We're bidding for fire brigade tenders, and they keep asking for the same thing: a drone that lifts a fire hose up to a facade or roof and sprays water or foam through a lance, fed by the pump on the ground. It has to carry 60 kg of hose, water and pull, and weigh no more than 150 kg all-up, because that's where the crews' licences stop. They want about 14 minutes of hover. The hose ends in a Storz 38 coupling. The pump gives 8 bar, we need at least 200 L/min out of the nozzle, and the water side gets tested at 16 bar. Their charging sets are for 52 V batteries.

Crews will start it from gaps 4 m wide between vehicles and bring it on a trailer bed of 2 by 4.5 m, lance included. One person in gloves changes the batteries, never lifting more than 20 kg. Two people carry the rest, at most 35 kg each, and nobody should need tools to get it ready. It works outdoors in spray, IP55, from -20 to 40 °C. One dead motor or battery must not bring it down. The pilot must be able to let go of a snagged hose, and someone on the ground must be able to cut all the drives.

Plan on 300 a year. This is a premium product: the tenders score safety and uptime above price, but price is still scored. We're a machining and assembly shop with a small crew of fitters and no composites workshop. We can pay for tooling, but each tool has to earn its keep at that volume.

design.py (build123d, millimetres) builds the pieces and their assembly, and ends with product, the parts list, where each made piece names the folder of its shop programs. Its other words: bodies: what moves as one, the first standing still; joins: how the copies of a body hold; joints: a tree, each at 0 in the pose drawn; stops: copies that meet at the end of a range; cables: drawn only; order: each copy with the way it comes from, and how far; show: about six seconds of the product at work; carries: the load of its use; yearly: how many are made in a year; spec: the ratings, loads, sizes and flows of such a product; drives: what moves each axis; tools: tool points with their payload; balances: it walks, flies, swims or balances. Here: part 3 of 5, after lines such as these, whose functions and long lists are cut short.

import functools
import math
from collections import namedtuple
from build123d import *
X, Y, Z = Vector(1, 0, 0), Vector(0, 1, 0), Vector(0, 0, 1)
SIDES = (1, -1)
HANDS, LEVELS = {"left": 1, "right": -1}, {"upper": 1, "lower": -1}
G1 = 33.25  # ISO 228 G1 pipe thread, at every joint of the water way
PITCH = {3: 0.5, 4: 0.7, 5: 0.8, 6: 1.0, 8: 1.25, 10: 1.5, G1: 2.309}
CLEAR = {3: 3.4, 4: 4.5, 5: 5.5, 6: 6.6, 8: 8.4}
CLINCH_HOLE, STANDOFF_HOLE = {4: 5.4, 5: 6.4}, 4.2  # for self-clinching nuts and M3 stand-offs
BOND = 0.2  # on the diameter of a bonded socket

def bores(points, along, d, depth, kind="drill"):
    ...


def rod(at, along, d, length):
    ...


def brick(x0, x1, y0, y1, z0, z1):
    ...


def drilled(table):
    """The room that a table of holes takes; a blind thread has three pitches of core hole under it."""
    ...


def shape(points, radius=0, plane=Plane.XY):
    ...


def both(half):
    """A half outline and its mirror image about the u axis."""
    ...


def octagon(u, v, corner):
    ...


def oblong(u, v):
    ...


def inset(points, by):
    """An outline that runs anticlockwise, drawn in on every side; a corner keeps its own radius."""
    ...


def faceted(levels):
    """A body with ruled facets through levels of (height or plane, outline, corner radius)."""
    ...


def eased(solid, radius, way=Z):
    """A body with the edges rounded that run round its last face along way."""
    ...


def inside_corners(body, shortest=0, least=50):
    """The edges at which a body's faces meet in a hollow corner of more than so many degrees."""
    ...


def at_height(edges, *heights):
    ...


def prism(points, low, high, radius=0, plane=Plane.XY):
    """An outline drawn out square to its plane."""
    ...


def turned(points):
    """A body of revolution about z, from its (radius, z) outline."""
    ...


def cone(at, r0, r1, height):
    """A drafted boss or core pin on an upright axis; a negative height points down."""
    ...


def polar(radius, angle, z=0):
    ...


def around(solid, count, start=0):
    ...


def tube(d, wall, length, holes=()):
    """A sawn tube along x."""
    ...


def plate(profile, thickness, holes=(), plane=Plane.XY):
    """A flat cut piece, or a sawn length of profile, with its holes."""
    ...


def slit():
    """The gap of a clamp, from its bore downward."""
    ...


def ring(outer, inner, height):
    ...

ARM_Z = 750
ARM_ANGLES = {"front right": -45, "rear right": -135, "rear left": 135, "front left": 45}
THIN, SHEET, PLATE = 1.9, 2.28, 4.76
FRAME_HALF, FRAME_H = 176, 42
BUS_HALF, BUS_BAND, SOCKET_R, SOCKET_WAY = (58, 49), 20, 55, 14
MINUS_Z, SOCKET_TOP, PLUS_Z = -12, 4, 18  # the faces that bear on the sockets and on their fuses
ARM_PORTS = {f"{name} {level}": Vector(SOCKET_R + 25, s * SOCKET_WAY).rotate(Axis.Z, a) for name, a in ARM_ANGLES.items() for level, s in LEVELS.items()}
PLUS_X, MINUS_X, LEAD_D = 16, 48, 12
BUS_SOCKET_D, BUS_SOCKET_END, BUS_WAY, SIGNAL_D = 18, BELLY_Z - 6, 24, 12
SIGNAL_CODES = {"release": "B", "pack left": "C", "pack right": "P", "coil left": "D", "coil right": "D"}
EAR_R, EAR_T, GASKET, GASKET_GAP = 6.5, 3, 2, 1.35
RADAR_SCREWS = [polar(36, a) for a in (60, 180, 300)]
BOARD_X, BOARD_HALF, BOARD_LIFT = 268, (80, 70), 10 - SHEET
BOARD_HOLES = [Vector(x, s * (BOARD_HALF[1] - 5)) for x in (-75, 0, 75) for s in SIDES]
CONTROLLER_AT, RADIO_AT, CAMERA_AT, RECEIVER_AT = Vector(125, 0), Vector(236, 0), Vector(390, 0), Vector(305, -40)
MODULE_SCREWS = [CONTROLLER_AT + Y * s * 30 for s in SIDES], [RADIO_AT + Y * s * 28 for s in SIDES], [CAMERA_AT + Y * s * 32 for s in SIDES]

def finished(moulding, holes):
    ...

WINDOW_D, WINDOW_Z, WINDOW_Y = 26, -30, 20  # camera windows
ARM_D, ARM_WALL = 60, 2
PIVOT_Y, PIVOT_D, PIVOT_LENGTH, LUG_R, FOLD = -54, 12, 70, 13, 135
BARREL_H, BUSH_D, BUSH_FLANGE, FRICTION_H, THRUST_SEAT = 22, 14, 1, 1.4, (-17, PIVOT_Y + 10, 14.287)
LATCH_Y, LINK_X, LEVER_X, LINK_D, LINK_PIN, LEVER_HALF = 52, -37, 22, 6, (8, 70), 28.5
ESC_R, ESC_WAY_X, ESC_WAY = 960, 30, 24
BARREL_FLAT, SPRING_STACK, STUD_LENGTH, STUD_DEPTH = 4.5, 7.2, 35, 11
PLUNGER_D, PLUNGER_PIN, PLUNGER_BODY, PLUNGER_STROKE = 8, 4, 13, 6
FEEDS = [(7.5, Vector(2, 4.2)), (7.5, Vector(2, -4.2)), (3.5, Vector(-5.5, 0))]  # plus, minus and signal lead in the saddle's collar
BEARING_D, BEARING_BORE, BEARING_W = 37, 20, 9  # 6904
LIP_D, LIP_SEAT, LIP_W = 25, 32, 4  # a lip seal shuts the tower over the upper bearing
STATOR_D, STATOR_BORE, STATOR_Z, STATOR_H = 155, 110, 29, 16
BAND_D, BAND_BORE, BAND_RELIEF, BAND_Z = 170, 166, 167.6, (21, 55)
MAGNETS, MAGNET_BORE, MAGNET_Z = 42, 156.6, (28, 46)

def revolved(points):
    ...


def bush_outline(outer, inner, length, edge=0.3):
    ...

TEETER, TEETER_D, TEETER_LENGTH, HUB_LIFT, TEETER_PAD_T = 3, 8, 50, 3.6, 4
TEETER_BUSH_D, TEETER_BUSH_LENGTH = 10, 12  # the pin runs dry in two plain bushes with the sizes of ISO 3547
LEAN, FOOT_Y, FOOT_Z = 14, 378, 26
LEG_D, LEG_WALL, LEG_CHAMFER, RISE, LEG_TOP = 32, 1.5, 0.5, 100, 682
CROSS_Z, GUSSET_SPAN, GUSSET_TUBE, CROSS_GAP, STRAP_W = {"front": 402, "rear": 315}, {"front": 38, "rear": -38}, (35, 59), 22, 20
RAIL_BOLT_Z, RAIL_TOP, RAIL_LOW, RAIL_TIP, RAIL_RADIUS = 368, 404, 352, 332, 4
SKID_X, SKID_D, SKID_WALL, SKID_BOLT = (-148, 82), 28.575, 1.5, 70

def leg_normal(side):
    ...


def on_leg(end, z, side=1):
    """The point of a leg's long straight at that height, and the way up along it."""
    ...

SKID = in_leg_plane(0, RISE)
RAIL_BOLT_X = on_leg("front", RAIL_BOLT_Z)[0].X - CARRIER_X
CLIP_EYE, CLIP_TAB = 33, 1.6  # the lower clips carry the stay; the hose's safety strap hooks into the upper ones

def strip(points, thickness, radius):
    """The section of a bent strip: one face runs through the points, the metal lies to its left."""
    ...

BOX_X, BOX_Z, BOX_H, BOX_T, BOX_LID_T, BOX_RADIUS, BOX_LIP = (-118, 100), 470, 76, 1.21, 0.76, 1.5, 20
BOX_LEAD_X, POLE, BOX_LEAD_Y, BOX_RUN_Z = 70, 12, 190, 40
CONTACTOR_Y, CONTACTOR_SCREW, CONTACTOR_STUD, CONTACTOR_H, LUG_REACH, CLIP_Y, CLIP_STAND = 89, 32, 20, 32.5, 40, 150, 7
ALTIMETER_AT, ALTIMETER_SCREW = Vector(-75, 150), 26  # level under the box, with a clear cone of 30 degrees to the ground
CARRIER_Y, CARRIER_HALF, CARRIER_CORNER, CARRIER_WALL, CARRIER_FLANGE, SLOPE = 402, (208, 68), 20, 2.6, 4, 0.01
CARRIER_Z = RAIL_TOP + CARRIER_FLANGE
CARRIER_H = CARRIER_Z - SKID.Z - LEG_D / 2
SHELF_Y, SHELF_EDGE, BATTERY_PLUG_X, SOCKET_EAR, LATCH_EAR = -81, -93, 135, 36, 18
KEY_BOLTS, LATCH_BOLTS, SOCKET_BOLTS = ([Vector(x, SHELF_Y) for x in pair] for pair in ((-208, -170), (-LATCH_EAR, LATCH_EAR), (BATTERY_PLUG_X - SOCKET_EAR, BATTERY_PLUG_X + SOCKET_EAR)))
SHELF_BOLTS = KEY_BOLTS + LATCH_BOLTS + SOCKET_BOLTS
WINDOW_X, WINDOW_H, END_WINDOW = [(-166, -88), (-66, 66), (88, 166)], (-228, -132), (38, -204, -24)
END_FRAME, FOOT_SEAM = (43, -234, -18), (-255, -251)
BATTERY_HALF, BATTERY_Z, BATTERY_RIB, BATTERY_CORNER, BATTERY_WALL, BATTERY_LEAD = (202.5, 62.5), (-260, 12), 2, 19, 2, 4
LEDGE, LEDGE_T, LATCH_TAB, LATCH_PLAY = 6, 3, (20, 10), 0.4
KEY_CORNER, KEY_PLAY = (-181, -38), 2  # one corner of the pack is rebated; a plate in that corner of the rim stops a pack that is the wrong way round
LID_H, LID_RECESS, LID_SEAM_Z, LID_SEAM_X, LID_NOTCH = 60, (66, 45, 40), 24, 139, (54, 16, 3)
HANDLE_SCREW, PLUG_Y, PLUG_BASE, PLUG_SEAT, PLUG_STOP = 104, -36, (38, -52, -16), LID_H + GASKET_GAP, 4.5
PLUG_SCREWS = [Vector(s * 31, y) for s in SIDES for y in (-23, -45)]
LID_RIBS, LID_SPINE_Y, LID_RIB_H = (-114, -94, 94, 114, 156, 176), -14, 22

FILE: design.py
PACK_SCREW_X, PACK_SCREW_Z, LID_SKIRT = (-98, -42, 42, 98), 7.5, BATTERY_HALF[1] + 2.3
RELIEF_AT, GAUGE_AT = (Vector(-150, s * 22, LID_H) for s in (-1, 1))


def rail_y(z):
    return FOOT_Y - (z - FOOT_Z) * math.tan(math.radians(LEAN)) + LEG_D / 2 / math.cos(math.radians(LEAN))


RAIL_SECTION = [(y - CARRIER_Y, z - CARRIER_Z) for y, z in ((RAIL_TIP, RAIL_TOP), (rail_y(RAIL_TOP), RAIL_TOP), (rail_y(RAIL_LOW), RAIL_LOW))]
RAIL_HALF = round(RAIL_BOLT_X) + 16
RAIL_SEAT = on_leg("front", RAIL_BOLT_Z)[0] + leg_normal(1) * (LEG_D / 2) - Vector(0, CARRIER_Y, CARRIER_Z)
RAIL_HOLES = bores([p - Z * CARRIER_FLANGE for p in SHELF_BOLTS], -Z, CLEAR[5], THIN) + bores([(s * RAIL_BOLT_X, RAIL_SEAT.Y, RAIL_SEAT.Z) for s in SIDES], leg_normal(1), 7, THIN)


def make_carrier_rail():
    return plate(strip(RAIL_SECTION, THIN, RAIL_RADIUS), 2 * RAIL_HALF, RAIL_HOLES, Plane.YZ.offset(-RAIL_HALF))


def carrier_body(by, bottom, top):
    rim = octagon(*CARRIER_HALF, CARRIER_CORNER)
    return faceted([(z, inset(rim, by - z * SLOPE), 5 - by) for z in (bottom, top)])


def carrier_room():
    return eased(carrier_body(CARRIER_WALL, CARRIER_WALL - CARRIER_H, 1), CARRIER_WALL / 2, -Z)


def side_face(u0, u1, z0, z1, depth, turn, radius=3):
    """A recess or window in one of the carrier's four walls, which a slide forms."""
    wall = Plane((0, -CARRIER_HALF[turn % 180 == 0], 0), (1, 0, 0), (0, -1, -SLOPE)).offset(-depth)
    return Rot(0, 0, turn) * Solid.extrude(shape([(u0, z0), (u1, z0), (u1, z1), (u0, z1)], radius, wall), -Y * 12)


def make_battery_carrier():
    u, v = CARRIER_HALF
    flange = [(u + 14, SHELF_EDGE), (u + 14, v - 4), (u - 4, v + 14), (4 - u, v + 14), (-u - 14, v - 4), (-u - 14, SHELF_EDGE)]
    tooth = faceted([(-15, oblong(1, 3), 0), (-CARRIER_FLANGE + 1, oblong(1.3, 13), 0)])
    floor, crest = CARRIER_WALL - CARRIER_H, BATTERY_Z[0] - 1.5
    rib = prism([(s * x, z, r) for s in SIDES for x, z, r in [(3, floor - 1, 0), (3, floor, 0), (1.1, floor, 1.3), (0.9, crest, 0)][::s]], 4.4 - v, v - 4.4, plane=Plane.XZ)
    with BuildPart() as part:
        add(eased(carrier_body(0, -CARRIER_H, 0), 1.5 * CARRIER_WALL, -Z))
        add(faceted([(-CARRIER_FLANGE, inset(flange, 0.1), 4), (0, flange, 4)]))
        fillet(inside_corners(part.part), CARRIER_WALL / 2)
        add([Pos(x + d, v - 1) * tooth for x in range(-180, 181, 36) for d in (-5, 5)])
        add(carrier_room(), mode=Mode.SUBTRACT)
        add([Pos(x, 0) * rib for x in (-165, -110, 0, 110, 165)])
        for turn in (0, 180):
            add([side_face(-162, 166, -94, -42, 0.9, turn, 10), side_face(-178, 178, -108, -104, 0.7, turn, 1), side_face(-174, 174, WINDOW_H[0] - 8, WINDOW_H[1] + 10, 0.8, turn)], mode=Mode.SUBTRACT)
            add([side_face(*x, *WINDOW_H, CARRIER_WALL + 1, turn) for x in WINDOW_X], mode=Mode.SUBTRACT)
            add([side_face(-178, 178, *FOOT_SEAM, 0.7, turn, 1), side_face(-END_FRAME[0], *END_FRAME, 0.8, turn + 90)], mode=Mode.SUBTRACT)
            add(side_face(-END_WINDOW[0], *END_WINDOW, CARRIER_WALL + 1, turn + 90), mode=Mode.SUBTRACT)
        add(drilled(bores(SHELF_BOLTS, -Z, CLEAR[5], CARRIER_FLANGE)), mode=Mode.SUBTRACT)
        add(drilled(bores([(s * SKID_BOLT, SKID.Y - CARRIER_Y, -CARRIER_H) for s in SIDES], Z, 7, CARRIER_WALL)), mode=Mode.SUBTRACT)
        add([Pos(s * x, 10) * block(half, 38, -CARRIER_H - 1, CARRIER_WALL - CARRIER_H + 1, 8) for s in SIDES for x, half in ((62, 38), (137.5, 19))], mode=Mode.SUBTRACT)
    return part.part


BATTERY_RIM = octagon(*BATTERY_HALF, BATTERY_CORNER)


def battery_body(by, top):
    """The pack's tapered body, drawn in by so much, with the bevel that leads it into the carrier."""
    low = BATTERY_Z[0] + by
    return faceted([(z, inset(BATTERY_RIM, by + bevel + (LEDGE_T - z) * SLOPE), 5 - by) for z, bevel in ((low, BATTERY_LEAD - 0.6 * by), (low + BATTERY_LEAD, 0), (top, 0))])


def battery_rebate(by):
    corner = lambda grow: [(KEY_CORNER[0] + grow, KEY_CORNER[1] + grow), (-240, KEY_CORNER[1] + grow), (-240, -100), (KEY_CORNER[0] + grow, -100)]
    return faceted([(z, corner(by + (LEDGE_T - z) * SLOPE), 3 + by) for z in (BATTERY_Z[0] - 1, LEDGE_T + by)])


def battery_room():
    mouth = Solid.extrude_taper(shape(inset(BATTERY_RIM, BATTERY_WALL), 5 - BATTERY_WALL, Plane.XY.offset(LEDGE_T)), Z * (BATTERY_Z[1] + 1 - LEDGE_T), -0.6)
    return eased(battery_body(BATTERY_WALL, LEDGE_T), 2, -Z).fuse(mouth).cut(battery_rebate(BATTERY_WALL))


def battery_case_moulding():
    low, top = BATTERY_Z

    def rib(at, wall):
        """A rib with flanks at 50 degrees on two opposite walls; it starts with a ramp."""
        section = lambda z, w, proud: [(at + u, v) for y in [wall - (LEDGE_T - z) * SLOPE] for u, v in both([(w + 2.5, y - 1), (w, y + proud), (-w, y + proud), (-w - 2.5, y - 1)])]
        return faceted([(z, section(z, w, proud), 0) for z, w, proud in ((low + 5, 0.4, -0.2), (low + 17, 0.4, BATTERY_RIB), (1.5, 1.2, BATTERY_RIB))])

    with BuildPart() as part:
        add(battery_body(0, LEDGE_T))
        extrude(shape(BATTERY_RIM, 5, Plane.XY.offset(LEDGE_T)), amount=top - LEDGE_T, taper=1)
        add(faceted([(0, inset(BATTERY_RIM, 0.1 - LEDGE), 9), (LEDGE_T, inset(BATTERY_RIM, -LEDGE), 9)]))
        fillet(inside_corners(part.part), BATTERY_WALL / 2)
        add([rib(x, BATTERY_HALF[1]) for x in range(-168, 169, 28)])
        add([Rot(0, 0, 90) * rib(y, BATTERY_HALF[0]) for y in (-24, 0, 24)])
        add(Pos(0, -BATTERY_HALF[1]) * block(*LATCH_TAB, 0, LEDGE_T))
        add([battery_rebate(0), battery_room()], mode=Mode.SUBTRACT)
    return part.part


def battery_lid_skin(by=0):
    return faceted([(z, inset(BATTERY_RIM, step + by), r) for z, step, r in ((LEDGE_T, -2.4, 7), (LID_SEAM_Z - 2, -2, 7), (LID_SEAM_Z, -0.6, 6), (52, 3.4, 6), (LID_H, 10.3, 5))])


def lid_notches(by):
    """The two notches in each long side, grown by so much."""
    x, wide, deep = LID_NOTCH
    floor = lambda z: BATTERY_HALF[1] - deep - by - (z - LID_SEAM_Z) / 8
    section = lambda z, half: [(half, 70), (-half, 70), (-half, floor(z)), (half, floor(z))]
    notch = faceted([(z, section(z, wide / 2 + by + flare), 0) for z, flare in ((LID_SEAM_Z + 4 - by, 0), (LID_H + 1, 0.5))])
    return [place for s in SIDES for place in around(Pos(s * x, 0) * notch, 2)]


def battery_lid_room():
    room = faceted([(z, inset(BATTERY_RIM, step), r) for z, step, r in ((0, -1.3, 6), (LEDGE_T, -1.25, 6), (LEDGE_T + 1.2, -0.09, 5), (19, 0.15, 5), (LID_SEAM_Z - 1, 1.6, 4), (51, 5.6, 4), (LID_H - BATTERY_WALL, 11.6, 4))])
    return eased(room, BATTERY_WALL).cut(*lid_notches(BATTERY_WALL))


def finger_room(by, top=LID_H + 1):
    """Gloved fingers have 32 beside the handle and 51 under it."""
    u, v, deep = LID_RECESS
    return eased(faceted([(LID_H - deep - by, oblong(u - 3.2 + by, v - 3.2 + by), 7 + by), (top, oblong(u + by, v + by), 8 + by)]), 3 + by, -Z)


def lead_slot():
    with BuildSketch() as slot:
        with Locations((0, PLUG_Y)):
            SlotCenterToCenter(2 * POLE, LEAD_D + 3)
    return slot.sketch


def battery_lid_moulding():
    skin, slot, roof = battery_lid_skin(0.7), Pos(BATTERY_PLUG_X, 0, LID_H) * lead_slot(), LID_H - BATTERY_WALL
    stops = [p + Vector(BATTERY_PLUG_X, 0, LID_H) for p in PLUG_SCREWS]
    section = [(s * x, z, r) for s in SIDES for x, z, r in [(0.45, roof - LID_RIB_H, 0), (0.7, roof, 1), (2, roof, 0), (2, roof + 0.5, 0)][::s]]
    rib = lambda half: prism(section, -half, half, plane=Plane.XZ)
    spine = Pos(BATTERY_PLUG_X, LID_SPINE_Y) * Rot(0, 0, 90) * rib(LID_RIBS[-1] - BATTERY_PLUG_X)
    with BuildPart() as part:
        add(battery_lid_skin())
        add([brick(s * LID_SEAM_X - 1.2, s * LID_SEAM_X + 1.2, -70, 70, 0, LID_H + 1).cut(skin, brick(0, 200, -53, PLUG_BASE[2] + 1, 55, 70)) for s in SIDES], mode=Mode.SUBTRACT)  # seams, which stop short of the gasket
        add([*lid_notches(0), battery_lid_room()], mode=Mode.SUBTRACT)
        add(finger_room(BATTERY_WALL, LID_H - 1))
        fillet([edge for edge in at_height(inside_corners(part.part), roof) if abs((edge @ 0.5).Y) < LID_RECESS[1] + 3 and abs((edge @ 0.5).X) < LID_RIBS[3]], BATTERY_WALL / 2)
        add([spine, *(Pos(x, 0) * rib(BATTERY_HALF[1]) & battery_lid_skin(1) for x in LID_RIBS)])
        add([cone(p, PLUG_STOP, PLUG_STOP - 0.1, GASKET_GAP) for p in stops])
        add(finger_room(0), mode=Mode.SUBTRACT)
        extrude(slot, amount=-BATTERY_WALL, mode=Mode.SUBTRACT)
        add(drilled(bores([(s * HANDLE_SCREW, 0, LID_H) for s in SIDES], -Z, CLEAR[5], BATTERY_WALL) + bores([RELIEF_AT, GAUGE_AT], -Z, 16.3, BATTERY_WALL)
                    + bores([p + Z * GASKET_GAP for p in stops], -Z, CLEAR[4], BATTERY_WALL + GASKET_GAP)), mode=Mode.SUBTRACT)
    return part.part


def plug_base():
    half, outer, inner = PLUG_BASE
    return shape([(half, outer), (half, inner), (-half, inner), (-half, outer)], 4)


def plug_gasket_profile():
    base, slot = plug_base(), lead_slot()
    with BuildSketch() as profile:
        add(base)
        add(slot, mode=Mode.SUBTRACT)
        with Locations(*PLUG_SCREWS):
            Circle(PLUG_STOP + 0.1, mode=Mode.SUBTRACT)
    return profile.sketch


def make_plug_gasket():
    return plate(plug_gasket_profile(), GASKET)


CELL_HALF, CELL_H, TAPE_T, BUFFER_T, CELL_PAD_T = (175, 54), 245, 1, 25, 6
CELL_POSTS, PACK_RUN, BMS_X = [Vector(-150, PLUG_Y), Vector(-150, 26)], 23, (5, BATTERY_PLUG_X + POLE)  # plus and minus; the leads' height over the cells; the board's terminals


def cell_buffer_profile():
    return shape(oblong(60, 28), 5)


def make_cell_buffer():
    return plate(cell_buffer_profile(), BUFFER_T)


def cell_pad_profile():
    return shape(oblong(140, 25), 5)


def make_cell_pad():
    return plate(cell_pad_profile(), CELL_PAD_T)


# A tray over the cells carries the management board, and the nuts of the screws that hold the lid on the case
CELL_FLOOR = BATTERY_Z[0] + BATTERY_WALL + TAPE_T
TRAY_X, TRAY_HALF, TRAY_Z, TRAY_TOP = (-128, 170), BATTERY_HALF[1] - BATTERY_WALL - 0.1, CELL_FLOOR + CELL_H + CELL_PAD_T, 14
TRAY_SECTION = [(-TRAY_HALF, TRAY_TOP), (-TRAY_HALF, TRAY_Z), (TRAY_HALF, TRAY_Z), (TRAY_HALF, TRAY_TOP)]
BMS_SCREWS = [Vector(x, CELL_POSTS[1].Y + s * 18, TRAY_Z) for x in (28, 124) for s in SIDES]


def pack_holes(half, d, depth):
    return [h for s in SIDES for h in bores([(x, s * half, PACK_SCREW_Z) for x in PACK_SCREW_X], -Y * s, d, depth)]


TRAY_HOLES = pack_holes(TRAY_HALF, CLINCH_HOLE[4], BOX_T) + bores(BMS_SCREWS, Z, CLEAR[4], BOX_T)
PACK_CASE_HOLES, PACK_LID_HOLES = pack_holes(BATTERY_HALF[1], CLEAR[4], BATTERY_WALL + 0.1), pack_holes(LID_SKIRT, CLEAR[4], BATTERY_WALL + 0.5)


def make_board_tray():
    return plate(strip(TRAY_SECTION, BOX_T, BOX_RADIUS), TRAY_X[1] - TRAY_X[0], TRAY_HOLES, Plane.YZ.offset(TRAY_X[0]))


def make_battery_case():
    return finished(battery_case_moulding(), PACK_CASE_HOLES)


def make_battery_lid():
    return finished(battery_lid_moulding(), PACK_LID_HOLES)


HANDLE_SECTION = [(-120, 0), (-94, 0), (-62, 11), (62, 11), (94, 0), (120, 0)]
HANDLE_T, HANDLE_RADIUS, HANDLE_HALF = PLATE, 5, 13
HANDLE_HOLES = bores([(s * HANDLE_SCREW, 0, 0) for s in SIDES], Z, CLEAR[5], HANDLE_T)


def make_battery_handle():
    return plate(strip(HANDLE_SECTION, HANDLE_T, HANDLE_RADIUS), 2 * HANDLE_HALF, HANDLE_HOLES, Plane.XZ.offset(-HANDLE_HALF))


def key_plate_profile():
    x, y = (v - KEY_PLAY for v in KEY_CORNER)
    edge = -BATTERY_HALF[1] - LEDGE - KEY_PLAY
    with BuildSketch() as profile:
        add(shape([(-220, SHELF_EDGE + 2), (-160, SHELF_EDGE + 2), (-160, edge), (x, edge, 1), (x, y), (-220, y)], 3))
        with Locations(*KEY_BOLTS):
            Circle(CLEAR[5] / 2, mode=Mode.SUBTRACT)
    return profile.sketch


def make_key_plate():
    return plate(key_plate_profile(), SHEET)


# ------------------------------------------------------------------ lance (origin: the inlet's corner, x along the lance)

LANCE = Location((50, 0, 361.5), (0, 1.4, 0))
CRADLE_Y, CRADLE_T, SEAL_T, THREAD = 32, PLATE, 2.5, 16
PORT_THREAD = 18.5  # the tap goes more than one pitch past the fittings, which enter 15.5
INLET_FACE, INLET_BACK, WATER_D = 40, 26, 25  # inlet
INLET_SCREWS = [(-15, 15), (28, 15), (-15, -28)]
VALVE_X, VALVE_LENGTH = INLET_FACE + SEAL_T, 88
TAIL_X, TAIL_FLANGE, LAP = VALVE_X + VALVE_LENGTH + SEAL_T, 10, 60
LANCE_D, LANCE_BORE, LANCE_LENGTH, LANCE_RIBS, RIB_PITCH, RIB_H = 46, 42, 2165, (75, 2155), 16, 0.4
COLLAR_X, COLLAR_LENGTH, COLLAR_D = TAIL_X + TAIL_FLANGE + LANCE_LENGTH, 42, 56
FRONT_D, FRONT_WALL, FRONT_LENGTH, JET_D, NOZZLE_LENGTH = 30, 1.5, 540, 12, 100
NOSE_D, NIPPLE_NOSE, NIPPLE_BORE, NIPPLE_GRIP, O_RING_X = 28, 19, 20, 10, 5
NOZZLE_X = FRONT_LENGTH + 2 * NIPPLE_GRIP
CLAMP_X, CLAMP_T, CLAMP_SCREWS, CLAMP_PINCH = (156, 200), 12.7, (32, 48), -33
RELEASE_AT, RELEASE_SCREWS, HOOK_PIVOT, HOOK_OPEN = Vector(-14, 0, 350), [(-18, 32), (14, 32)], Vector(-8, 0, 8), 110
INLET_HOLES = bores([X * INLET_FACE], -X, G1, PORT_THREAD, "blind tap") + bores([-Z * INLET_FACE], Z, G1, PORT_THREAD, "blind tap") \
    + bores([X * INLET_FACE], -X, WATER_D, INLET_FACE + 14, "blind") + bores([-Z * INLET_FACE], Z, WATER_D - 1, INLET_FACE, "blind") \
    + [h for s in SIDES for h in bores([(x, s * CRADLE_Y, z) for x, z in INLET_SCREWS], -Y * s, 6, 13, "blind tap")]


def make_inlet_block():
    with BuildPart() as part:
        add(brick(-INLET_BACK, INLET_FACE, -CRADLE_Y, CRADLE_Y, -INLET_FACE, INLET_BACK))
        add(drilled(INLET_HOLES), mode=Mode.SUBTRACT)
    return part.part


def on_cradle(x, z):
    p = (LANCE * Pos(x, 0, z)).position
    return p.X, p.Z


CROSS_POINTS = {end: (on_leg(end, z)[0].X, z) for end, z in CROSS_Z.items()}
CRADLE_SCREWS = [on_cradle(*p) for p in INLET_SCREWS + [(x, z) for x in CLAMP_X for z in CLAMP_SCREWS]] + [(RELEASE_AT.X + x, RELEASE_AT.Z + z) for x, z in RELEASE_SCREWS]


def cradle_profile():
    """Two of these span the cross tubes, and carry lance and hook between them."""
    (xr, zr), (xf, zf) = CROSS_POINTS["rear"], CROSS_POINTS["front"]
    with BuildSketch() as profile:
        add(shape([(xr - 27, zr - 34, 22), (-60, 358, 40), (12, 358, 8), (22, 322, 8), (52, 322, 8), (110, 358, 40), (xf + 23, zf - 23, 22), (xf + 23, zf + 23, 22), (60, 412, 100), (-60, 402, 100), (xr - 27, zr + 22, 22)]))
        with Locations(*CROSS_POINTS.values()):
            Circle(LEG_D / 2 + 0.15, mode=Mode.SUBTRACT)
        with Locations(*CRADLE_SCREWS):
            Circle(CLEAR[6] / 2, mode=Mode.SUBTRACT)
        with Locations(*((xr + 50 * k, zr + 12 * k) for k in range(1, 5)), (120, 388), (168, 391)):
            Circle(12, mode=Mode.SUBTRACT)
    return profile.sketch


def make_cradle_plate():
    return plate(cradle_profile(), CRADLE_T)


SPACER_D, SPACER_WALL = 38, 2.8


def make_cradle_spacer():
    return tube(SPACER_D, SPACER_WALL, 2 * CRADLE_Y)


CLAMP_HOLES = [h for s in SIDES for h in bores([(0, s * CRADLE_Y, z) for z in CLAMP_SCREWS], -Y * s, 6, 13, "blind tap")] \
    + bores([(0, 14, CLAMP_PINCH)], -Y, CLEAR[6], 13) + bores([(0, -1, CLAMP_PINCH)], -Y, 6, 13, "tap")


def lance_clamp_profile(bore=LANCE_D):
    with BuildSketch() as profile:
        add(shape([(a * y, z, r) for a in SIDES for y, z, r in [(14, -42, 2), (14, -27, 3), (29, -16, 16), (29, 14, 3), (CRADLE_Y, 20, 3), (CRADLE_Y, 58, 3)][::a]]))
        Circle(bore / 2, mode=Mode.SUBTRACT)
    return profile.sketch


def make_lance_clamp():
    return plate(lance_clamp_profile() - slit(), CLAMP_T, CLAMP_HOLES, Plane.YZ.offset(-CLAMP_T / 2))


# Turned pieces of the water way: (radius, z), z with the flow
LAP_R, CORE_R = (LANCE_BORE - BOND) / 2, 30.9 / 2  # a bored G1 port, between the limits 30.29 and 30.93
TAIL_D, SEAL_SEAT = 52, (33.6, 2.2)  # a shoulder centres the bonded seal
TAIL_THREAD = [(14.9, -18), (G1 / 2, -16.3), (G1 / 2, -SEAL_SEAT[1] - 4.15), (14.9, -SEAL_SEAT[1] - 4.15), (14.9, -SEAL_SEAT[1]), (SEAL_SEAT[0] / 2, -SEAL_SEAT[1]), (SEAL_SEAT[0] / 2, 0), (TAIL_D / 2, 0)]
TAIL_LAP = [(LAP_R - 1, TAIL_FLANGE + LAP), (LAP_R, TAIL_FLANGE + LAP - 1), (LAP_R, TAIL_FLANGE), (TAIL_D / 2, TAIL_FLANGE)]
TAIL_BORE = [(LAP_R - 2, TAIL_FLANGE + LAP), (LAP_R - 2, TAIL_FLANGE + 8), (WATER_D / 2, TAIL_FLANGE)]
LANCE_TAIL = [(WATER_D / 2, TAIL_THREAD[0][1]), *TAIL_THREAD, *TAIL_LAP[::-1], *TAIL_BORE]
# Spanner flats: across, from, to
TAIL_FLATS, COLLAR_FLATS, NIPPLE_FLATS, NOZZLE_FLATS = (46, -1, TAIL_FLANGE + 1), (50, 0, COLLAR_LENGTH), (30, 1, NIPPLE_GRIP), (36, 24, 44)
SEAT_DEPTH = THREAD + NIPPLE_NOSE
PORT = [(G1 / 2, 0), (G1 / 2, PORT_THREAD), (CORE_R, PORT_THREAD), (CORE_R, THREAD + 6.5), (NOSE_D / 2 + 0.05, THREAD + 9), (NOSE_D / 2 + 0.05, SEAT_DEPTH), (NIPPLE_BORE / 2, SEAT_DEPTH)]
LANCE_COLLAR = [(LAP_R - 2, -LAP), (LAP_R - 1, -LAP), (LAP_R, 1 - LAP), (LAP_R, 0), (LANCE_D / 2 + 1, 0), (COLLAR_D / 2, 10, 20), (COLLAR_D / 2, COLLAR_LENGTH - 12, 20), (LANCE_D / 2, COLLAR_LENGTH),
                *((r, COLLAR_LENGTH - z) for r, z in PORT), (NIPPLE_BORE / 2, 2), (LAP_R - 2, -8)]
FRONT_LAP_R = FRONT_D / 2 - FRONT_WALL - BOND / 2
LANCE_NIPPLE = [(NIPPLE_BORE / 2, -SEAT_DEPTH), (NOSE_D / 2 - 0.6, -SEAT_DEPTH), (NOSE_D / 2, 1 - SEAT_DEPTH), *((r, O_RING_X - SEAT_DEPTH + z) for r, z in ((NOSE_D / 2, -1.325), (12.4, -1.325), (12.4, 1.325), (NOSE_D / 2, 1.325))),
                (NOSE_D / 2, 0.5 - THREAD), (14.9, 0.5 - THREAD), (G1 / 2, 2.2 - THREAD), (G1 / 2, NIPPLE_GRIP), (FRONT_LAP_R, NIPPLE_GRIP), (FRONT_LAP_R, 44), (FRONT_LAP_R - 0.8, 45), (NIPPLE_BORE / 2, 45)]
NOZZLE = [*PORT, (JET_D / 2, SEAT_DEPTH + 8), (JET_D / 2, NOZZLE_LENGTH), (9, NOZZLE_LENGTH), (10, NOZZLE_LENGTH - 1), (20, 40), (20, 0.8), (19.2, 0)]


def with_flats(points, flats):
    body, (across, low, high) = revolved(points), flats
    with BuildPart() as part:
        add(body)
        add([brick(s * across / 2, s * across, -across, across, low, high) for s in SIDES], mode=Mode.SUBTRACT)
    return part.part


def make_lance_tail():
    return with_flats(LANCE_TAIL, TAIL_FLATS)


def make_lance_collar():
    return with_flats(LANCE_COLLAR, COLLAR_FLATS)


def make_lance_nipple():
    return with_flats(LANCE_NIPPLE, NIPPLE_FLATS)


def make_front_tube():
    return tube(FRONT_D, FRONT_WALL, FRONT_LENGTH)


def make_nozzle():
    return with_flats(NOZZLE, NOZZLE_FLATS)


# ------------------------------------------------------------------ distribution board

BOARD_T, BOARD_CORNER = 1.6, 3
# All plugs latch. Each motor, pack, coil and stop contact has its own, and the flight controller has two, which are keyed differently.
BOARD_ROWS = (-69, -58, -47)  # the rows whose leads go aft, in a layer each
SIDE_PLUGS = {"controller": (BOARD_ROWS[0], 19), "pack": (BOARD_ROWS[0], 52.5), "coil": (BOARD_ROWS[1], 6), "stop": (BOARD_ROWS[2], 6), "cut-off": (66, 9)}
BOARD_PLUGS = {**{f"{name} {hand}": (x, s * y) for name, (x, y) in SIDE_PLUGS.items() for hand, s in HANDS.items()},
               **{name: (BOARD_ROWS[1 if port.X > 0 else 2], math.copysign(39 if abs(port.Y) > abs(port.X) else 21, port.Y)) for name, port in ARM_PORTS.items()},
               "valve": (BOARD_ROWS[0], 38), "altimeter": (BOARD_ROWS[0], 0), "release": (BOARD_ROWS[0], -38), "radar": (54, 0), "radio": (66, -26), "camera": (66, 26)}


def make_distribution_board():
    with BuildPart() as part:
        with BuildSketch():
            RectangleRounded(2 * BOARD_HALF[0], 2 * BOARD_HALF[1], BOARD_CORNER)
            with Locations(*BOARD_HOLES):
                Circle(1.6, mode=Mode.SUBTRACT)
        extrude(amount=BOARD_T)
    return part.part


# ------------------------------------------------------------------ bought pieces, to their catalogue sizes

KEY = {3: 2.5, 4: 3, 5: 4, 6: 5, 8: 6}


def screw(d, length, head, key):
    tip = [(0, -length), (0.4 * d, -length), (d / 2, 0.1 * d - length)]
    top = head[-1][1]
    with BuildPart() as part:
        add(turned([*tip, (d / 2, 0), *head, (0, top)]))
        with BuildSketch(Plane.XY.offset(top)):
            RegularPolygon(key / 2, 6, major_radius=False)
        extrude(amount=-0.55 * (top or d), mode=Mode.SUBTRACT)
    return part.part


def make_cap_screw(d, length):
    r = {4: 3.5, 5: 4.25, 6: 5, 8: 6.5}[d]
    return screw(d, length, [(r, 0), (r, 0.9 * d), (0.9 * r, d)], KEY[d])


def make_button_screw(d, length):
    r, k = {3: 2.85, 4: 3.8, 5: 4.75, 6: 5.25, 8: 7}[d], 0.55 * d
    return screw(d, length, [(r, 0), (r, 0.15 * k), (0.9 * r, 0.4 * k), (0.42 * r, k)], {3: 2, 4: 2.5, 5: 3, 6: 4, 8: 5}[d])


def make_set_screw(d, length):
    return screw(d, length, [(d / 2 - 0.3, 0)], d / 2)


def make_lock_nut(d):
    flats, hexagon, height = {3: (5.5, 2.4, 4), 4: (7, 3.2, 5), 5: (8, 4.7, 6.2), 6: (10, 5.2, 7), 8: (13, 6.8, 9.2), 10: (16, 8.4, 11.4)}[d]
    with BuildPart() as part:
        with BuildSketch():
            RegularPolygon(flats / 2, 6, major_radius=False)
        extrude(amount=hexagon)
        add(cone(Z * hexagon, 0.47 * flats, 0.4 * flats, height - hexagon))
        Hole(d / 2)
    return part.part


def unit(solids, rooms=(), holes=()):
    """A bought unit, by its outside."""
    with BuildPart() as part:
        add(solids)
        if rooms or holes:
            add([*rooms, *(rod(h.at, h.along, h.d, h.depth) for h in holes)], mode=Mode.SUBTRACT)
    return part.part


def block(u, v, z0, z1, radius=3):
    return Solid.extrude(shape(oblong(u, v), radius, Plane.XY.offset(z0)), Z * (z1 - z0))


def threads(holes, male=False):
    return [{"male": male, "d": h.d, "pitch": {**PITCH, 12: 1, 16: 1}[h.d], "from": list(h.at), "to": list(h.at + h.along * h.depth)} for h in holes]


HINGE_THREAD, TEETER_THREAD = bores([-Z * PIVOT_LENGTH], -Z, 10, 14), bores([-Z * TEETER_LENGTH], -Z, 6, 11)


def make_shoulder_screw(d, head, height, thread):
    (end,), r = thread, head / 2
    return unit([screw(d, -end.at.Z, [(r, 0), (r, 0.9 * height), (0.9 * r, height)], d / 2), rod(end.at, Z, d, d), rod(end.at, -Z, end.d, end.depth)])


PIVOT_THREAD, FLANGE_NUT_THREAD, STUD_THREAD = bores([-Z * 23], -Z, 8, 22), bores([(0, 0, 0)], Z, 8, 9.4), bores([(0, 0, 0)], -Z, LINK_D, STUD_LENGTH)


def flanged_hexagon(height):
    """The head of an M8 screw to DIN 6921, or the body of a nut to DIN 6927."""
    with BuildPart() as part:
        with BuildSketch():
            RegularPolygon(6.5, 6, major_radius=False)
        extrude(amount=height)
        add(turned([(0, 0), (9, 0), (9, 1.2), (6.4, 2.4), (0, 2.4)]))
    return part.part


def make_flange_screw():
    (end,) = PIVOT_THREAD
    return unit([flanged_hexagon(8.1), rod((0, 0, 0), -Z, end.d, end.depth - end.at.Z)])


def make_flange_nut():
    return unit([flanged_hexagon(FLANGE_NUT_THREAD[0].depth)], holes=FLANGE_NUT_THREAD)


def make_hinge_bush():
    return revolved([(6.025, BUSH_FLANGE), (10, BUSH_FLANGE), (10, 0), (BUSH_D / 2 + 0.02, 0), (BUSH_D / 2 + 0.02, -12), (6.025, -12)])


def make_teeter_bush():
    return revolved(bush_outline(TEETER_BUSH_D + 0.05, TEETER_D + 0.03, TEETER_BUSH_LENGTH))


def make_dowel(d, length):
    return revolved([(0, 0), (d / 2 - 0.4, 0), (d / 2, 1.2), (d / 2, length - 1.2), (d / 2 - 0.4, length), (0, length)])


def make_spring_stack():
    inner, outer, disc = LINK_D / 2 + 0.2, 7, SPRING_STACK / 4
    return revolved([(inner, 0), (inner + 1, 0), (outer, disc - 1.5), (outer, disc + 1.5), (inner + 1, 2 * disc), (outer, 3 * disc - 1.5), (outer, 3 * disc + 1.5), (inner + 1, SPRING_STACK), (inner, SPRING_STACK)])


PLUNGER_THREAD = bores([(0, 0, 0)], -Z, PLUNGER_D, PLUNGER_BODY - 1)


def make_plunger_body():
    hexagon = prism([tuple(polar(5.8, a))[:2] for a in range(0, 360, 60)], 0, 4)
    return unit([rod((0, 0, 0), -Z, PLUNGER_D, PLUNGER_BODY - 1), hexagon], [rod(-Z * 20, Z, PLUNGER_PIN + 0.06, 40), rod(-Z * 8, Z, 5.6, PLUNGER_STROKE + 2)])


def make_plunger_pin():
    r, tip = PLUNGER_PIN / 2, -PLUNGER_BODY - PLUNGER_STROKE
    return revolved([(0, tip), (r - 0.5, tip), (r, tip + 0.5), (r, -8), (2.75, -8), (2.75, -6), (r, -6), (r, 4), (4, 4), (4, 7), (6, 9, 1), (6, 12, 1.5), (0, 12)])


def make_lip_seal():
    """Its lip looks up and out."""
    lip, rim = LIP_D / 2 - 0.1, LIP_SEAT / 2 + 0.05
    return revolved([(lip + 0.8, 0), (rim, 0), (rim, LIP_W), (rim - 1, LIP_W), (rim - 1, 1.2), (lip + 1.4, 1.2), (lip + 1.4, LIP_W - 0.4), (lip + 0.5, LIP_W - 0.4), (lip, LIP_W - 1.2)])


def make_bearing_ring(inner):
    """The row of balls goes with the inner ring."""
    balls = lambda grow: Pos(0, 0, BEARING_W / 2) * Solid.make_torus((BEARING_D + BEARING_BORE) / 4, 2.4 + grow)
    return unit([ring(26, BEARING_BORE, BEARING_W).solid(), Pos(0, 0, 3) * ring(28, 25, 3).solid(), balls(0)]) if inner else unit([ring(BEARING_D, 31, BEARING_W).solid()], [balls(0.02)])


def make_circlip(outer, inner, thickness):
    return unit([ring(outer, inner, thickness).solid()], [brick(0, outer, -2, 2, 0, thickness)])


def make_tube_plug():
    r = ARM_D / 2 - ARM_WALL - 0.05
    return revolved([(0, 0), (r, 0), (r, 8), (r - 1.2, 8), (r - 1.2, 1.2), (0, 1.2)])


def make_feed_seal():
    return unit([rod((0, 0, 0), Z, ESC_WAY - 2.8, 4)], [rod(at, Z, d, 4) for d, at in FEEDS])


def make_leg_clip():
    band = Pos(0, 0, -7.5) * ring(LEG_D + CLIP_TAB, LEG_D, 15).solid()
    return unit([band, brick(LEG_D / 2 + 0.3, CLIP_EYE + 7, -CLIP_TAB / 2, CLIP_TAB / 2, -7.5, 7.5)], [rod((CLIP_EYE, -5, 0), Y, 5.3, 10)])


def make_stator():
    r, tip, z = STATOR_BORE / 2, STATOR_D / 2 - 0.2, STATOR_Z
    tooth = Solid.extrude(shape(both([(tip, 5.4), (tip - 2, 5.4), (tip - 2, 2.4), (r + 3, 2.4)]), plane=Plane.XY.offset(z)), Z * STATOR_H)
    coil = brick(r + 6, tip - 3, -4.7, 4.7, z - 5, z + STATOR_H + 5)
    return unit([Pos(0, 0, z) * ring(2 * r + 10, 2 * r, STATOR_H).solid(), *around(tooth.fuse(coil).solid(), 36)])

def make_magnet_ring():
    low, high = MAGNET_Z
    return unit([Pos(0, 0, low) * ring(BAND_BORE - 0.06, MAGNET_BORE, high - low).solid()], around(brick(77, 82, -0.6, 0.6, low - 1, high + 1), MAGNETS))


def make_controller_board():
    return unit([block(55, 28, 0, BOARD_T), block(53, 24, BOARD_T, 8)])


ARM_SOCKET_HOLES = bores([Z * MINUS_Z], Z, 6, 10) + bores([(0, s * SOCKET_WAY, SOCKET_TOP) for s in SIDES], -Z, 6, 10)
PLUG_Z, PLUG_END = (MINUS_Z + SOCKET_TOP) / 2, SOCKET_R + 55
INSULATOR_H = FRAME_H + MINUS_Z - SHEET
INSULATOR_HOLE, INSULATOR_STUD = bores([(0, 0, 0)], Z, 6, 16), bores([Z * INSULATOR_H], Z, 6, 10)
TERMINAL_HOLE = bores([(0, 0, 0)], -Z, 8, 12)
BUS_PIN, BUS_PLUG_H, SIGNAL_BARREL, SIGNAL_SEAT, SIGNAL_PLUG_H = (12, 20), 34, 14, 6, 40
SIGNAL_THREAD = bores([(0, 0, 0)], -Z, SIGNAL_D, SIGNAL_BARREL - SIGNAL_SEAT + 0.5)
FUSE_H = PLUS_Z - SOCKET_TOP
FUSE_STUD, FUSE_HOLE, PACK_FUSE_STUD = bores([(0, 0, 0)], -Z, 6, 8), bores([Z * FUSE_H], -Z, 6, 10), bores([(0, 0, 0)], -Z, 8, 10)


def make_arm_socket():
    way = [brick(21, 32, -10.5, 10.5, -4.5, 4.5), brick(21, 32, 5, 8, 0, 6), brick(23, 27, -3, 3, -9, 9)]
    return unit([brick(-11, 31, -28, 28, MINUS_Z, SOCKET_TOP)], [Pos(0, s * SOCKET_WAY, PLUG_Z) * room for s in SIDES for room in way], ARM_SOCKET_HOLES)


def make_arm_plug():
    """24 x 13, so it passes the lead guides beside the other controller's leads."""
    barbs = Solid.extrude(shape(both([(26.9, 4.9), (23.4, 4)]), plane=Plane.XZ.offset(-2.5)), -Y * 5)
    return unit([barbs, brick(21.2, 31, -10.4, 10.4, -4.4, 4.4), brick(21.2, 31, 5.1, 7.9, 0, 5.9), brick(31, PLUG_END - SOCKET_R, -12, 12, -6.5, 6.5)])


def make_bus_socket(face):
    """It hangs from the face of a bus plate and reaches through the belly."""
    (d, deep), end = BUS_PIN, BUS_SOCKET_END - ARM_Z - face
    way = [rod(Z * end, Z, d + 0.1, deep + 0.2), rod(Z * (end + 4), Z, d + 1.6, 4)]
    return unit([rod((0, 0, 0), -Z, BUS_SOCKET_D, -end)], way, TERMINAL_HOLE)


def make_bus_plug():
    (d, deep), r = BUS_PIN, BUS_SOCKET_D / 2
    return revolved([(0, -BUS_PLUG_H), (r - 2, -BUS_PLUG_H), (r, 8 - BUS_PLUG_H), (r, 0), (d / 2, 0), (d / 2, 4.1), (d / 2 + 0.5, 4.1), (d / 2, 7.5), (d / 2, deep - 1), (d / 2 - 1, deep), (0, deep)])


def make_signal_socket():
    return panel_fitting(SIGNAL_D, 16, 8, SIGNAL_BARREL)


def make_signal_plug():
    return unit([turned([(0, 0), (7.5, 0), (7.5, -14), (6.5, -14), (6.5, -30), (3.5, -SIGNAL_PLUG_H), (0, -SIGNAL_PLUG_H)])], holes=SIGNAL_THREAD)


def make_stud_fuse(d, height, stud, holes=()):
    return unit([rod((0, 0, 0), Z, d, height), rod((0, 0, 0), -Z, stud[0].d, stud[0].depth)], holes=holes)


def make_insulator():
    return unit([rod((0, 0, 0), Z, 20, INSULATOR_H), rod(Z * INSULATOR_H, Z, 6, 10)], holes=INSULATOR_HOLE)


def make_grommet(panel, hole, wall=3):
    r = hole / 2
    return revolved([(r - wall, -2), (r + 0.3, -2), (r + 1.1, 0), (r, 0), (r, panel), (r + 2, panel), (r + 2, panel + 2), (r - wall, panel + 2)])


CONTACTOR_HOLES = bores([Y * s * CONTACTOR_SCREW for s in SIDES], Z, 5, 10) + bores([(0, s * CONTACTOR_STUD, CONTACTOR_H) for s in SIDES], -Z, 8, 11)
LUG_T = 3


def make_contactor():
    return unit([block(17, 40, 0, CONTACTOR_H - 2), *(rod(h.at, -Z, 18, 2) for h in CONTACTOR_HOLES[2:])], holes=CONTACTOR_HOLES)


def make_cable_lug():
    """Its barrel points along x."""
    barrel = rod((22, 0, BOX_RUN_Z - BOX_T - CONTACTOR_H), X, LEAD_D + 0.6, LUG_REACH - 22)
    return unit([Pos(7, 0) * block(17, 9, 0, LUG_T), barrel], [rod((0, 0, 0), Z, CLEAR[8], LUG_T)])


def panel_fitting(d, head, height, body):
    """A fitting with its head on z = 0 and a threaded body under it."""
    return revolved([(0, -body), (d / 2, -body), (d / 2, 0), (head / 2, 0), (head / 2, height, height / 3), (0, height)])


def make_nut(d, height):
    return plate(Face(Wire.make_polygon([polar((d + 4) / math.sqrt(3), a) for a in range(0, 360, 60)])), height, bores([(0, 0, 0)], Z, d, height))


def make_vent_plug():
    behind = -BOX_T - 0.1
    return revolved([(0, 0), (4.8, 0), (4.8, -6), (5.6, -6), (6.6, behind), (6, behind), (6, 0), (8.5, 0), (8.5, 7, 2.3), (0, 7)])


def make_clinch_nut(d):
    shank, body = CLINCH_HOLE[d] / 2, {4: 3.95, 5: 4.35}[d]
    return revolved([(d / 2, -0.9), (shank, -0.9), (shank, 0), (body, 0), (body, 2), (d / 2, 2)])


def make_lance_tube():
    """Smooth where its clamps sit, and ribbed beyond them."""
    r, (first, last) = LANCE_D / 2, LANCE_RIBS
    ribs = [(r + s * RIB_H, z + s * RIB_PITCH / 4) for z in range(first + RIB_PITCH // 2, last, RIB_PITCH) for s in (-1, 1)]
    return revolved([(LANCE_BORE / 2, 0), (r, 0), (r, first), *ribs, (r, last), (r, LANCE_LENGTH), (LANCE_BORE / 2, LANCE_LENGTH)])


def make_lead_clip(d, stand, foot=6):
    return unit([block(foot, foot, 0, 1.5, 1), brick(-3, 3, -1.5, 1.5, 0, stand), rod((-3, 0, stand), X, d + 3, 6)], [rod((-4, 0, stand), X, d, 8)])


CONTROLLER_HOLES, RADIO_HOLES, CAMERA_HOLES = (bores([p - at for p in points], Z * way, 4, 9) for points, at, way in zip(MODULE_SCREWS, (CONTROLLER_AT, RADIO_AT, CAMERA_AT), (1, -1, -1)))
RADAR_HOLES, ALTIMETER_HOLES = bores(RADAR_SCREWS, Z, 4, 9), bores([Y * s * ALTIMETER_SCREW for s in SIDES], -Z, 4, 9)
BATTERY_PLUG_HOLES, POST_HOLE = bores([p + Z * PLUG_SEAT for p in PLUG_SCREWS], Z, 4, 9), bores([CELL_POSTS[0] + Z * (CELL_H + 6)], -Z, 8, 12)
SOCKET_H, PIN_D, PLUG_GAP, SHROUD, BARRIER = 27, 14, 1, 9, 1  # the pack hangs on the carrier's rim, not on its plug
LATCH_Z, LATCH_TRAVEL, LATCH_FOOT = LEDGE_T + LATCH_PLAY, 8, 3


def make_camera_unit():
    return unit([block(18, 42, -54, 0), *(rod((18, s * WINDOW_Y, WINDOW_Z), X, 24, 5) for s in SIDES)], holes=CAMERA_HOLES)


def make_battery_plug():
    """The pack's side has the female contacts, deep in a shroud and round an insulating post."""
    top, heel = PLUG_SEAT + 12, PLUG_BASE[2] - 4
    hood = Solid.extrude(shape([(SHELF_EDGE, SOCKET_H + PLUG_GAP), (-69, SOCKET_H + PLUG_GAP), (-69, PLUG_SEAT), (heel, PLUG_SEAT), (heel, top), (SHELF_EDGE, top, 14)], plane=Plane.YZ.offset(-26)), X * 52)
    base, slot = Solid.extrude(Pos(0, 0, PLUG_SEAT) * plug_base(), Z * 12), brick(-BARRIER - 0.3, BARRIER + 0.3, SHELF_EDGE, -69, 6, SOCKET_H + 0.5)
    shroud = Pos(0, SHELF_Y) * block(POLE + SHROUD, SHROUD, 7, SOCKET_H + PLUG_GAP, 6)
    return unit([hood, base, shroud], [slot, *(Pos(s * POLE, SHELF_Y, 6) * ring(PIN_D + 0.1, 6, 22).solid() for s in SIDES)], BATTERY_PLUG_HOLES)


def make_battery_socket():
    """A barrier as high as its rim stands between the two pins."""
    pins = [Pos(s * POLE, 0) * ring(PIN_D, 6.2, SOCKET_H - 3).solid() for s in SIDES]
    well = block(POLE + SHROUD + 0.3, SHROUD + 0.3, 5, SOCKET_H + 1, 6).cut(brick(-BARRIER, BARRIER, -12, 12, 0, 30), *pins)
    return unit([block(27, 11.5, 0, SOCKET_H), block(SOCKET_EAR + 7, 8, 0, 5)], [*well.solids(), rod((0, 0, 6.5), -Y, 4, 15)] + [rod(X * s * SOCKET_EAR, Z, CLEAR[5], 6) for s in SIDES])


def make_latch_case():
    ways = [brick(-7.1, 7.1, -17, 8, LATCH_Z - 0.1, LATCH_Z + 11.1), brick(-6.1, 6.1, -3 - LATCH_TRAVEL, 3, 10, 18)]
    return unit([brick(-11, 11, -16, 7.5, 0, 17), block(LATCH_EAR + 6, 7.5, 0, LATCH_FOOT)], ways + [rod(X * s * LATCH_EAR, Z, CLEAR[5], 4) for s in SIDES])


def make_latch_bolt():
    """The falling pack pushes it back by its ramp; a thumb draws it back by its knob."""
    side = shape([(-9, 0), (15.5, 0), (15.5, 1), (8, 11), (-9, 11)], plane=Plane.YZ.offset(-7))
    return unit([Pos(0, 0, LATCH_Z) * Solid.extrude(side, X * 14), block(6, 3, 10, 30, 1)])


def make_cell_stack():
    (u, v), (plus, minus) = CELL_HALF, CELL_POSTS
    with BuildPart() as part:
        add(block(u, v, 0, CELL_H, 2))
        add([brick(-u, u, y - 0.4, y + 0.4, 8, CELL_H) for y in (v * (k / 7 - 1) for k in range(1, 14))], mode=Mode.SUBTRACT)
        add([rod(plus + Z * (CELL_H - 10), Z, 20, 16), rod(minus + Z * CELL_H, Z, 20, PACK_RUN + 8)])
        add([rod(h.at, h.along, h.d, h.depth) for h in POST_HOLE], mode=Mode.SUBTRACT)
    return part.part


BMS_HOLES = bores([(p.X, p.Y - CELL_POSTS[1].Y, 0) for p in BMS_SCREWS], Z, 4, 8)


def make_management_board():
    x0, x1 = BMS_X
    return unit([brick(x0 - 15, x1 + 15, -26, 26, 0, 9), *(Pos(x, 0) * block(10, 10, 0, PACK_RUN - 1) for x in BMS_X)], holes=BMS_HOLES)


BALL_X, BALL_R = 40, 21
VALVE_MALE, VALVE_FEMALE = bores([(0, 0, 0)], -X, G1, 17), bores([X * VALVE_LENGTH], -X, G1, THREAD)
COUPLING_THREAD = bores([(0, 0, 0)], Z, G1, 17)
RELEASE_HOLES = [h for s in SIDES for h in bores([(x, s * CRADLE_Y, z) for x, z in RELEASE_SCREWS], -Y * s, 6, 14)]


def make_valve_body():
    body = Rot(0, 90, 0) * turned([(0, -17), (G1 / 2, -17), (G1 / 2, 0), (22, 0), (22, 14), (27, 22), (27, 58), (22, 66), (22, VALVE_LENGTH), (0, VALVE_LENGTH)])
    return unit([body, rod(X * BALL_X, Z, 26, 34), Pos(BALL_X + 4, 0) * block(34, 27, 34, 86, 6)],
                [rod(-X * 18, X, WATER_D, 110), Pos(BALL_X, 0) * Solid.make_sphere(BALL_R + 0.05), rod(X * BALL_X, Z, 10.1, 50.1)], VALVE_FEMALE)


def make_valve_ball():
    return unit([Solid.make_sphere(BALL_R), rod(Z * 15, Z, 10, 35)], [rod(-X * 30, X, WATER_D, 60)])


def make_hose_coupling():
    """A Storz 38 coupling on a swivel, claws 51 apart."""
    body = turned([(WATER_D / 2, 17), (G1 / 2, 17), (G1 / 2, 0), (22, 0), (22, -24), (20, -24), (20, -36), (39, -44), (39, -60), (16, -60), (16, -44), (WATER_D / 2, -30)])
    return unit([body, *(brick(s * 25.5, s * 31, -7, 7, -72, -60) for s in SIDES)])


def make_release_case():
    return unit([Pos(-2, 0) * block(28, CRADLE_Y, 0, 44, 4)], [brick(-31, 24, -5.1, 5.1, -1, 24), brick(-31, -6, -5.1, 5.1, 0, 38), rod(HOOK_PIVOT - Y * 14, Y, 8.05, 28)], RELEASE_HOLES)


def make_release_hook():
    """The load hangs plumb under the pivot, and slides off the sloping bill when the hook swings back."""
    hook = shape([(7, 7, 6), (-7, 7, 8), (-18, -12, 10), (-18, -36, 12), (8, -36, 12), (30, -12, 2), (24, -8.5, 2), (5, -27, 8), (-8, -27, 6), (-8, -14, 4), (7, -5, 4)], plane=Plane.XZ.offset(-5))
    return unit([Solid.extrude(hook, -Y * 10), rod(-Y * 13.9, Y, 8, 27.8)])


# ------------------------------------------------------------------ putting it together

PLACES, BODIES, JOINS, JOINTS, STOPS, DRIVES, CABLES = {}, {"frame": []}, [], [], [], [], []
FLIP = Rot(180, 0, 0)


def numbers(vector):
    return [round(v, 5) for v in Vector(vector)]


def facing(at, way, x=None):
    """A place whose z axis points along way."""
    return Plane(origin=Vector(at), x_dir=x, z_dir=Vector(way)).location


def lying(at, way, up=Z):
    """A place whose x axis points along way."""
    return Plane(origin=Vector(at), x_dir=Vector(way), z_dir=Vector(up)).location


class Bench:
    """A group that is built in steps, in coordinates of its own. Each step places its copies."""

    def __init__(self, name, place=Location(), body="frame"):
        self.name, self.place, self.body, self.steps = name, place, body, []

    def at(self, point):
        return (self.place * Pos(Vector(point))).position

    def way(self, direction):
        return self.at(direction) - self.place.position

    def copy(self, piece, place, body=None):
        PLACES.setdefault(piece, []).append(self.place * (place if isinstance(place, Location) else Pos(Vector(place))))
        label = f"{piece}-{len(PLACES[piece])}"
        BODIES.setdefault(body or self.body, []).append(label)
        return label

    def step(self, labels, way=None, travel=30, **more):
        self.steps.append({"put": labels, **({"from": numbers(self.way(way)), "travel": travel} if way is not None else {}), **more})
        return labels

    def put(self, piece, place=Location(), way=None, travel=30, body=None, **joins):
        """One copy; glue=, press= and the like name what it is joined to."""
        label = self.step([self.copy(piece, place, body)], way, travel)[0]
        JOINS.extend([label, other, kind] for kind, others in joins.items() for other in ([others] if isinstance(others, str) else others))
        return label

    def fasten(self, piece, points, way, body=None):
        """Screws, nuts or washers that bear on those points and come from way."""
        size = piece.split()[2]
        travel = float(size.split("x")[1]) + 4 if "x" in size and "screw" in piece else 14
        return self.step([self.copy(piece, facing(p, way), body) for p in points], way, travel)

    def bolt(self, piece, points, way, grip, washer=None):
        """Screws right through, with lock nuts; washer is the name and thickness of one under each nut."""
        self.fasten(piece, points, way)
        if washer:
            self.fasten(washer[0], [Vector(p) - way * grip for p in points], -way)
            grip += washer[1]
        self.fasten("Lock nut " + piece.split()[2].split("x")[0], [Vector(p) - way * grip for p in points], -way)

    def reroute(self, path):
        """The last step comes in by several straight moves, listed from its place outward."""
        self.steps[-1] = {"put": self.steps[-1]["put"], "path": path}

    def group(self, name, place=Location(), body=None):
        return Bench(name, self.place * place, body or self.body)

    def fit(self, group, way=None, travel=40, **more):
        self.steps.append({"group": group.name, "steps": group.steps})
        self.step(["@" + group.name], way, travel, **more)

    def hinge(self, name, on, at, axis=Z, **more):
        JOINTS.append({"name": name, "type": "hinge", "on": on, "moves": name, "at": numbers(self.at(at)), "axis": numbers(self.way(axis)), **more})

    def slide(self, name, on, at, axis, travel, **more):
        JOINTS.append({"name": name, "type": "slide", "on": on, "moves": name, "at": numbers(self.at(at)), "axis": numbers(self.way(axis)), "range": [0, travel], **more})

    def cable(self, d, colour, points, bodies=None):
        """A cable along straight runs with bends of a little over three diameters; bodies maps the first point on another body to its name."""
        points, through, body = [Vector(p) for p in points], [], self.body
        ways = [(b - a).normalized() for a, b in zip(points, points[1:])]
        for k, p in enumerate(points):
            body = (bodies or {}).get(k, body)
            a, b = ways[max(k - 1, 0)], ways[min(k, len(ways) - 1)]
            reach = 3.1 * d * math.tan(math.radians(a.get_angle(b)) / 2)
            for spot, way in [(p - a * reach, a), (p + b * reach, b)] if reach > 0.05 else [(p, a)]:
                if not through or (self.at(spot) - Vector(through[-1][1])).length > 1:
                    through.append([body, numbers(self.at(spot)), numbers(self.way(way))])
        CABLES.append({"d": d, "finish": f"{colour} rubber", "through": through})


aircraft = Bench("aircraft")


def arm_place(name, radius=0):
    return Rot(0, 0, ARM_ANGLES[name]) * Pos(radius, 0, ARM_Z)


def coded(piece, lead):
    return f"{piece} {SIGNAL_CODES[lead]}" if lead in SIGNAL_CODES else piece
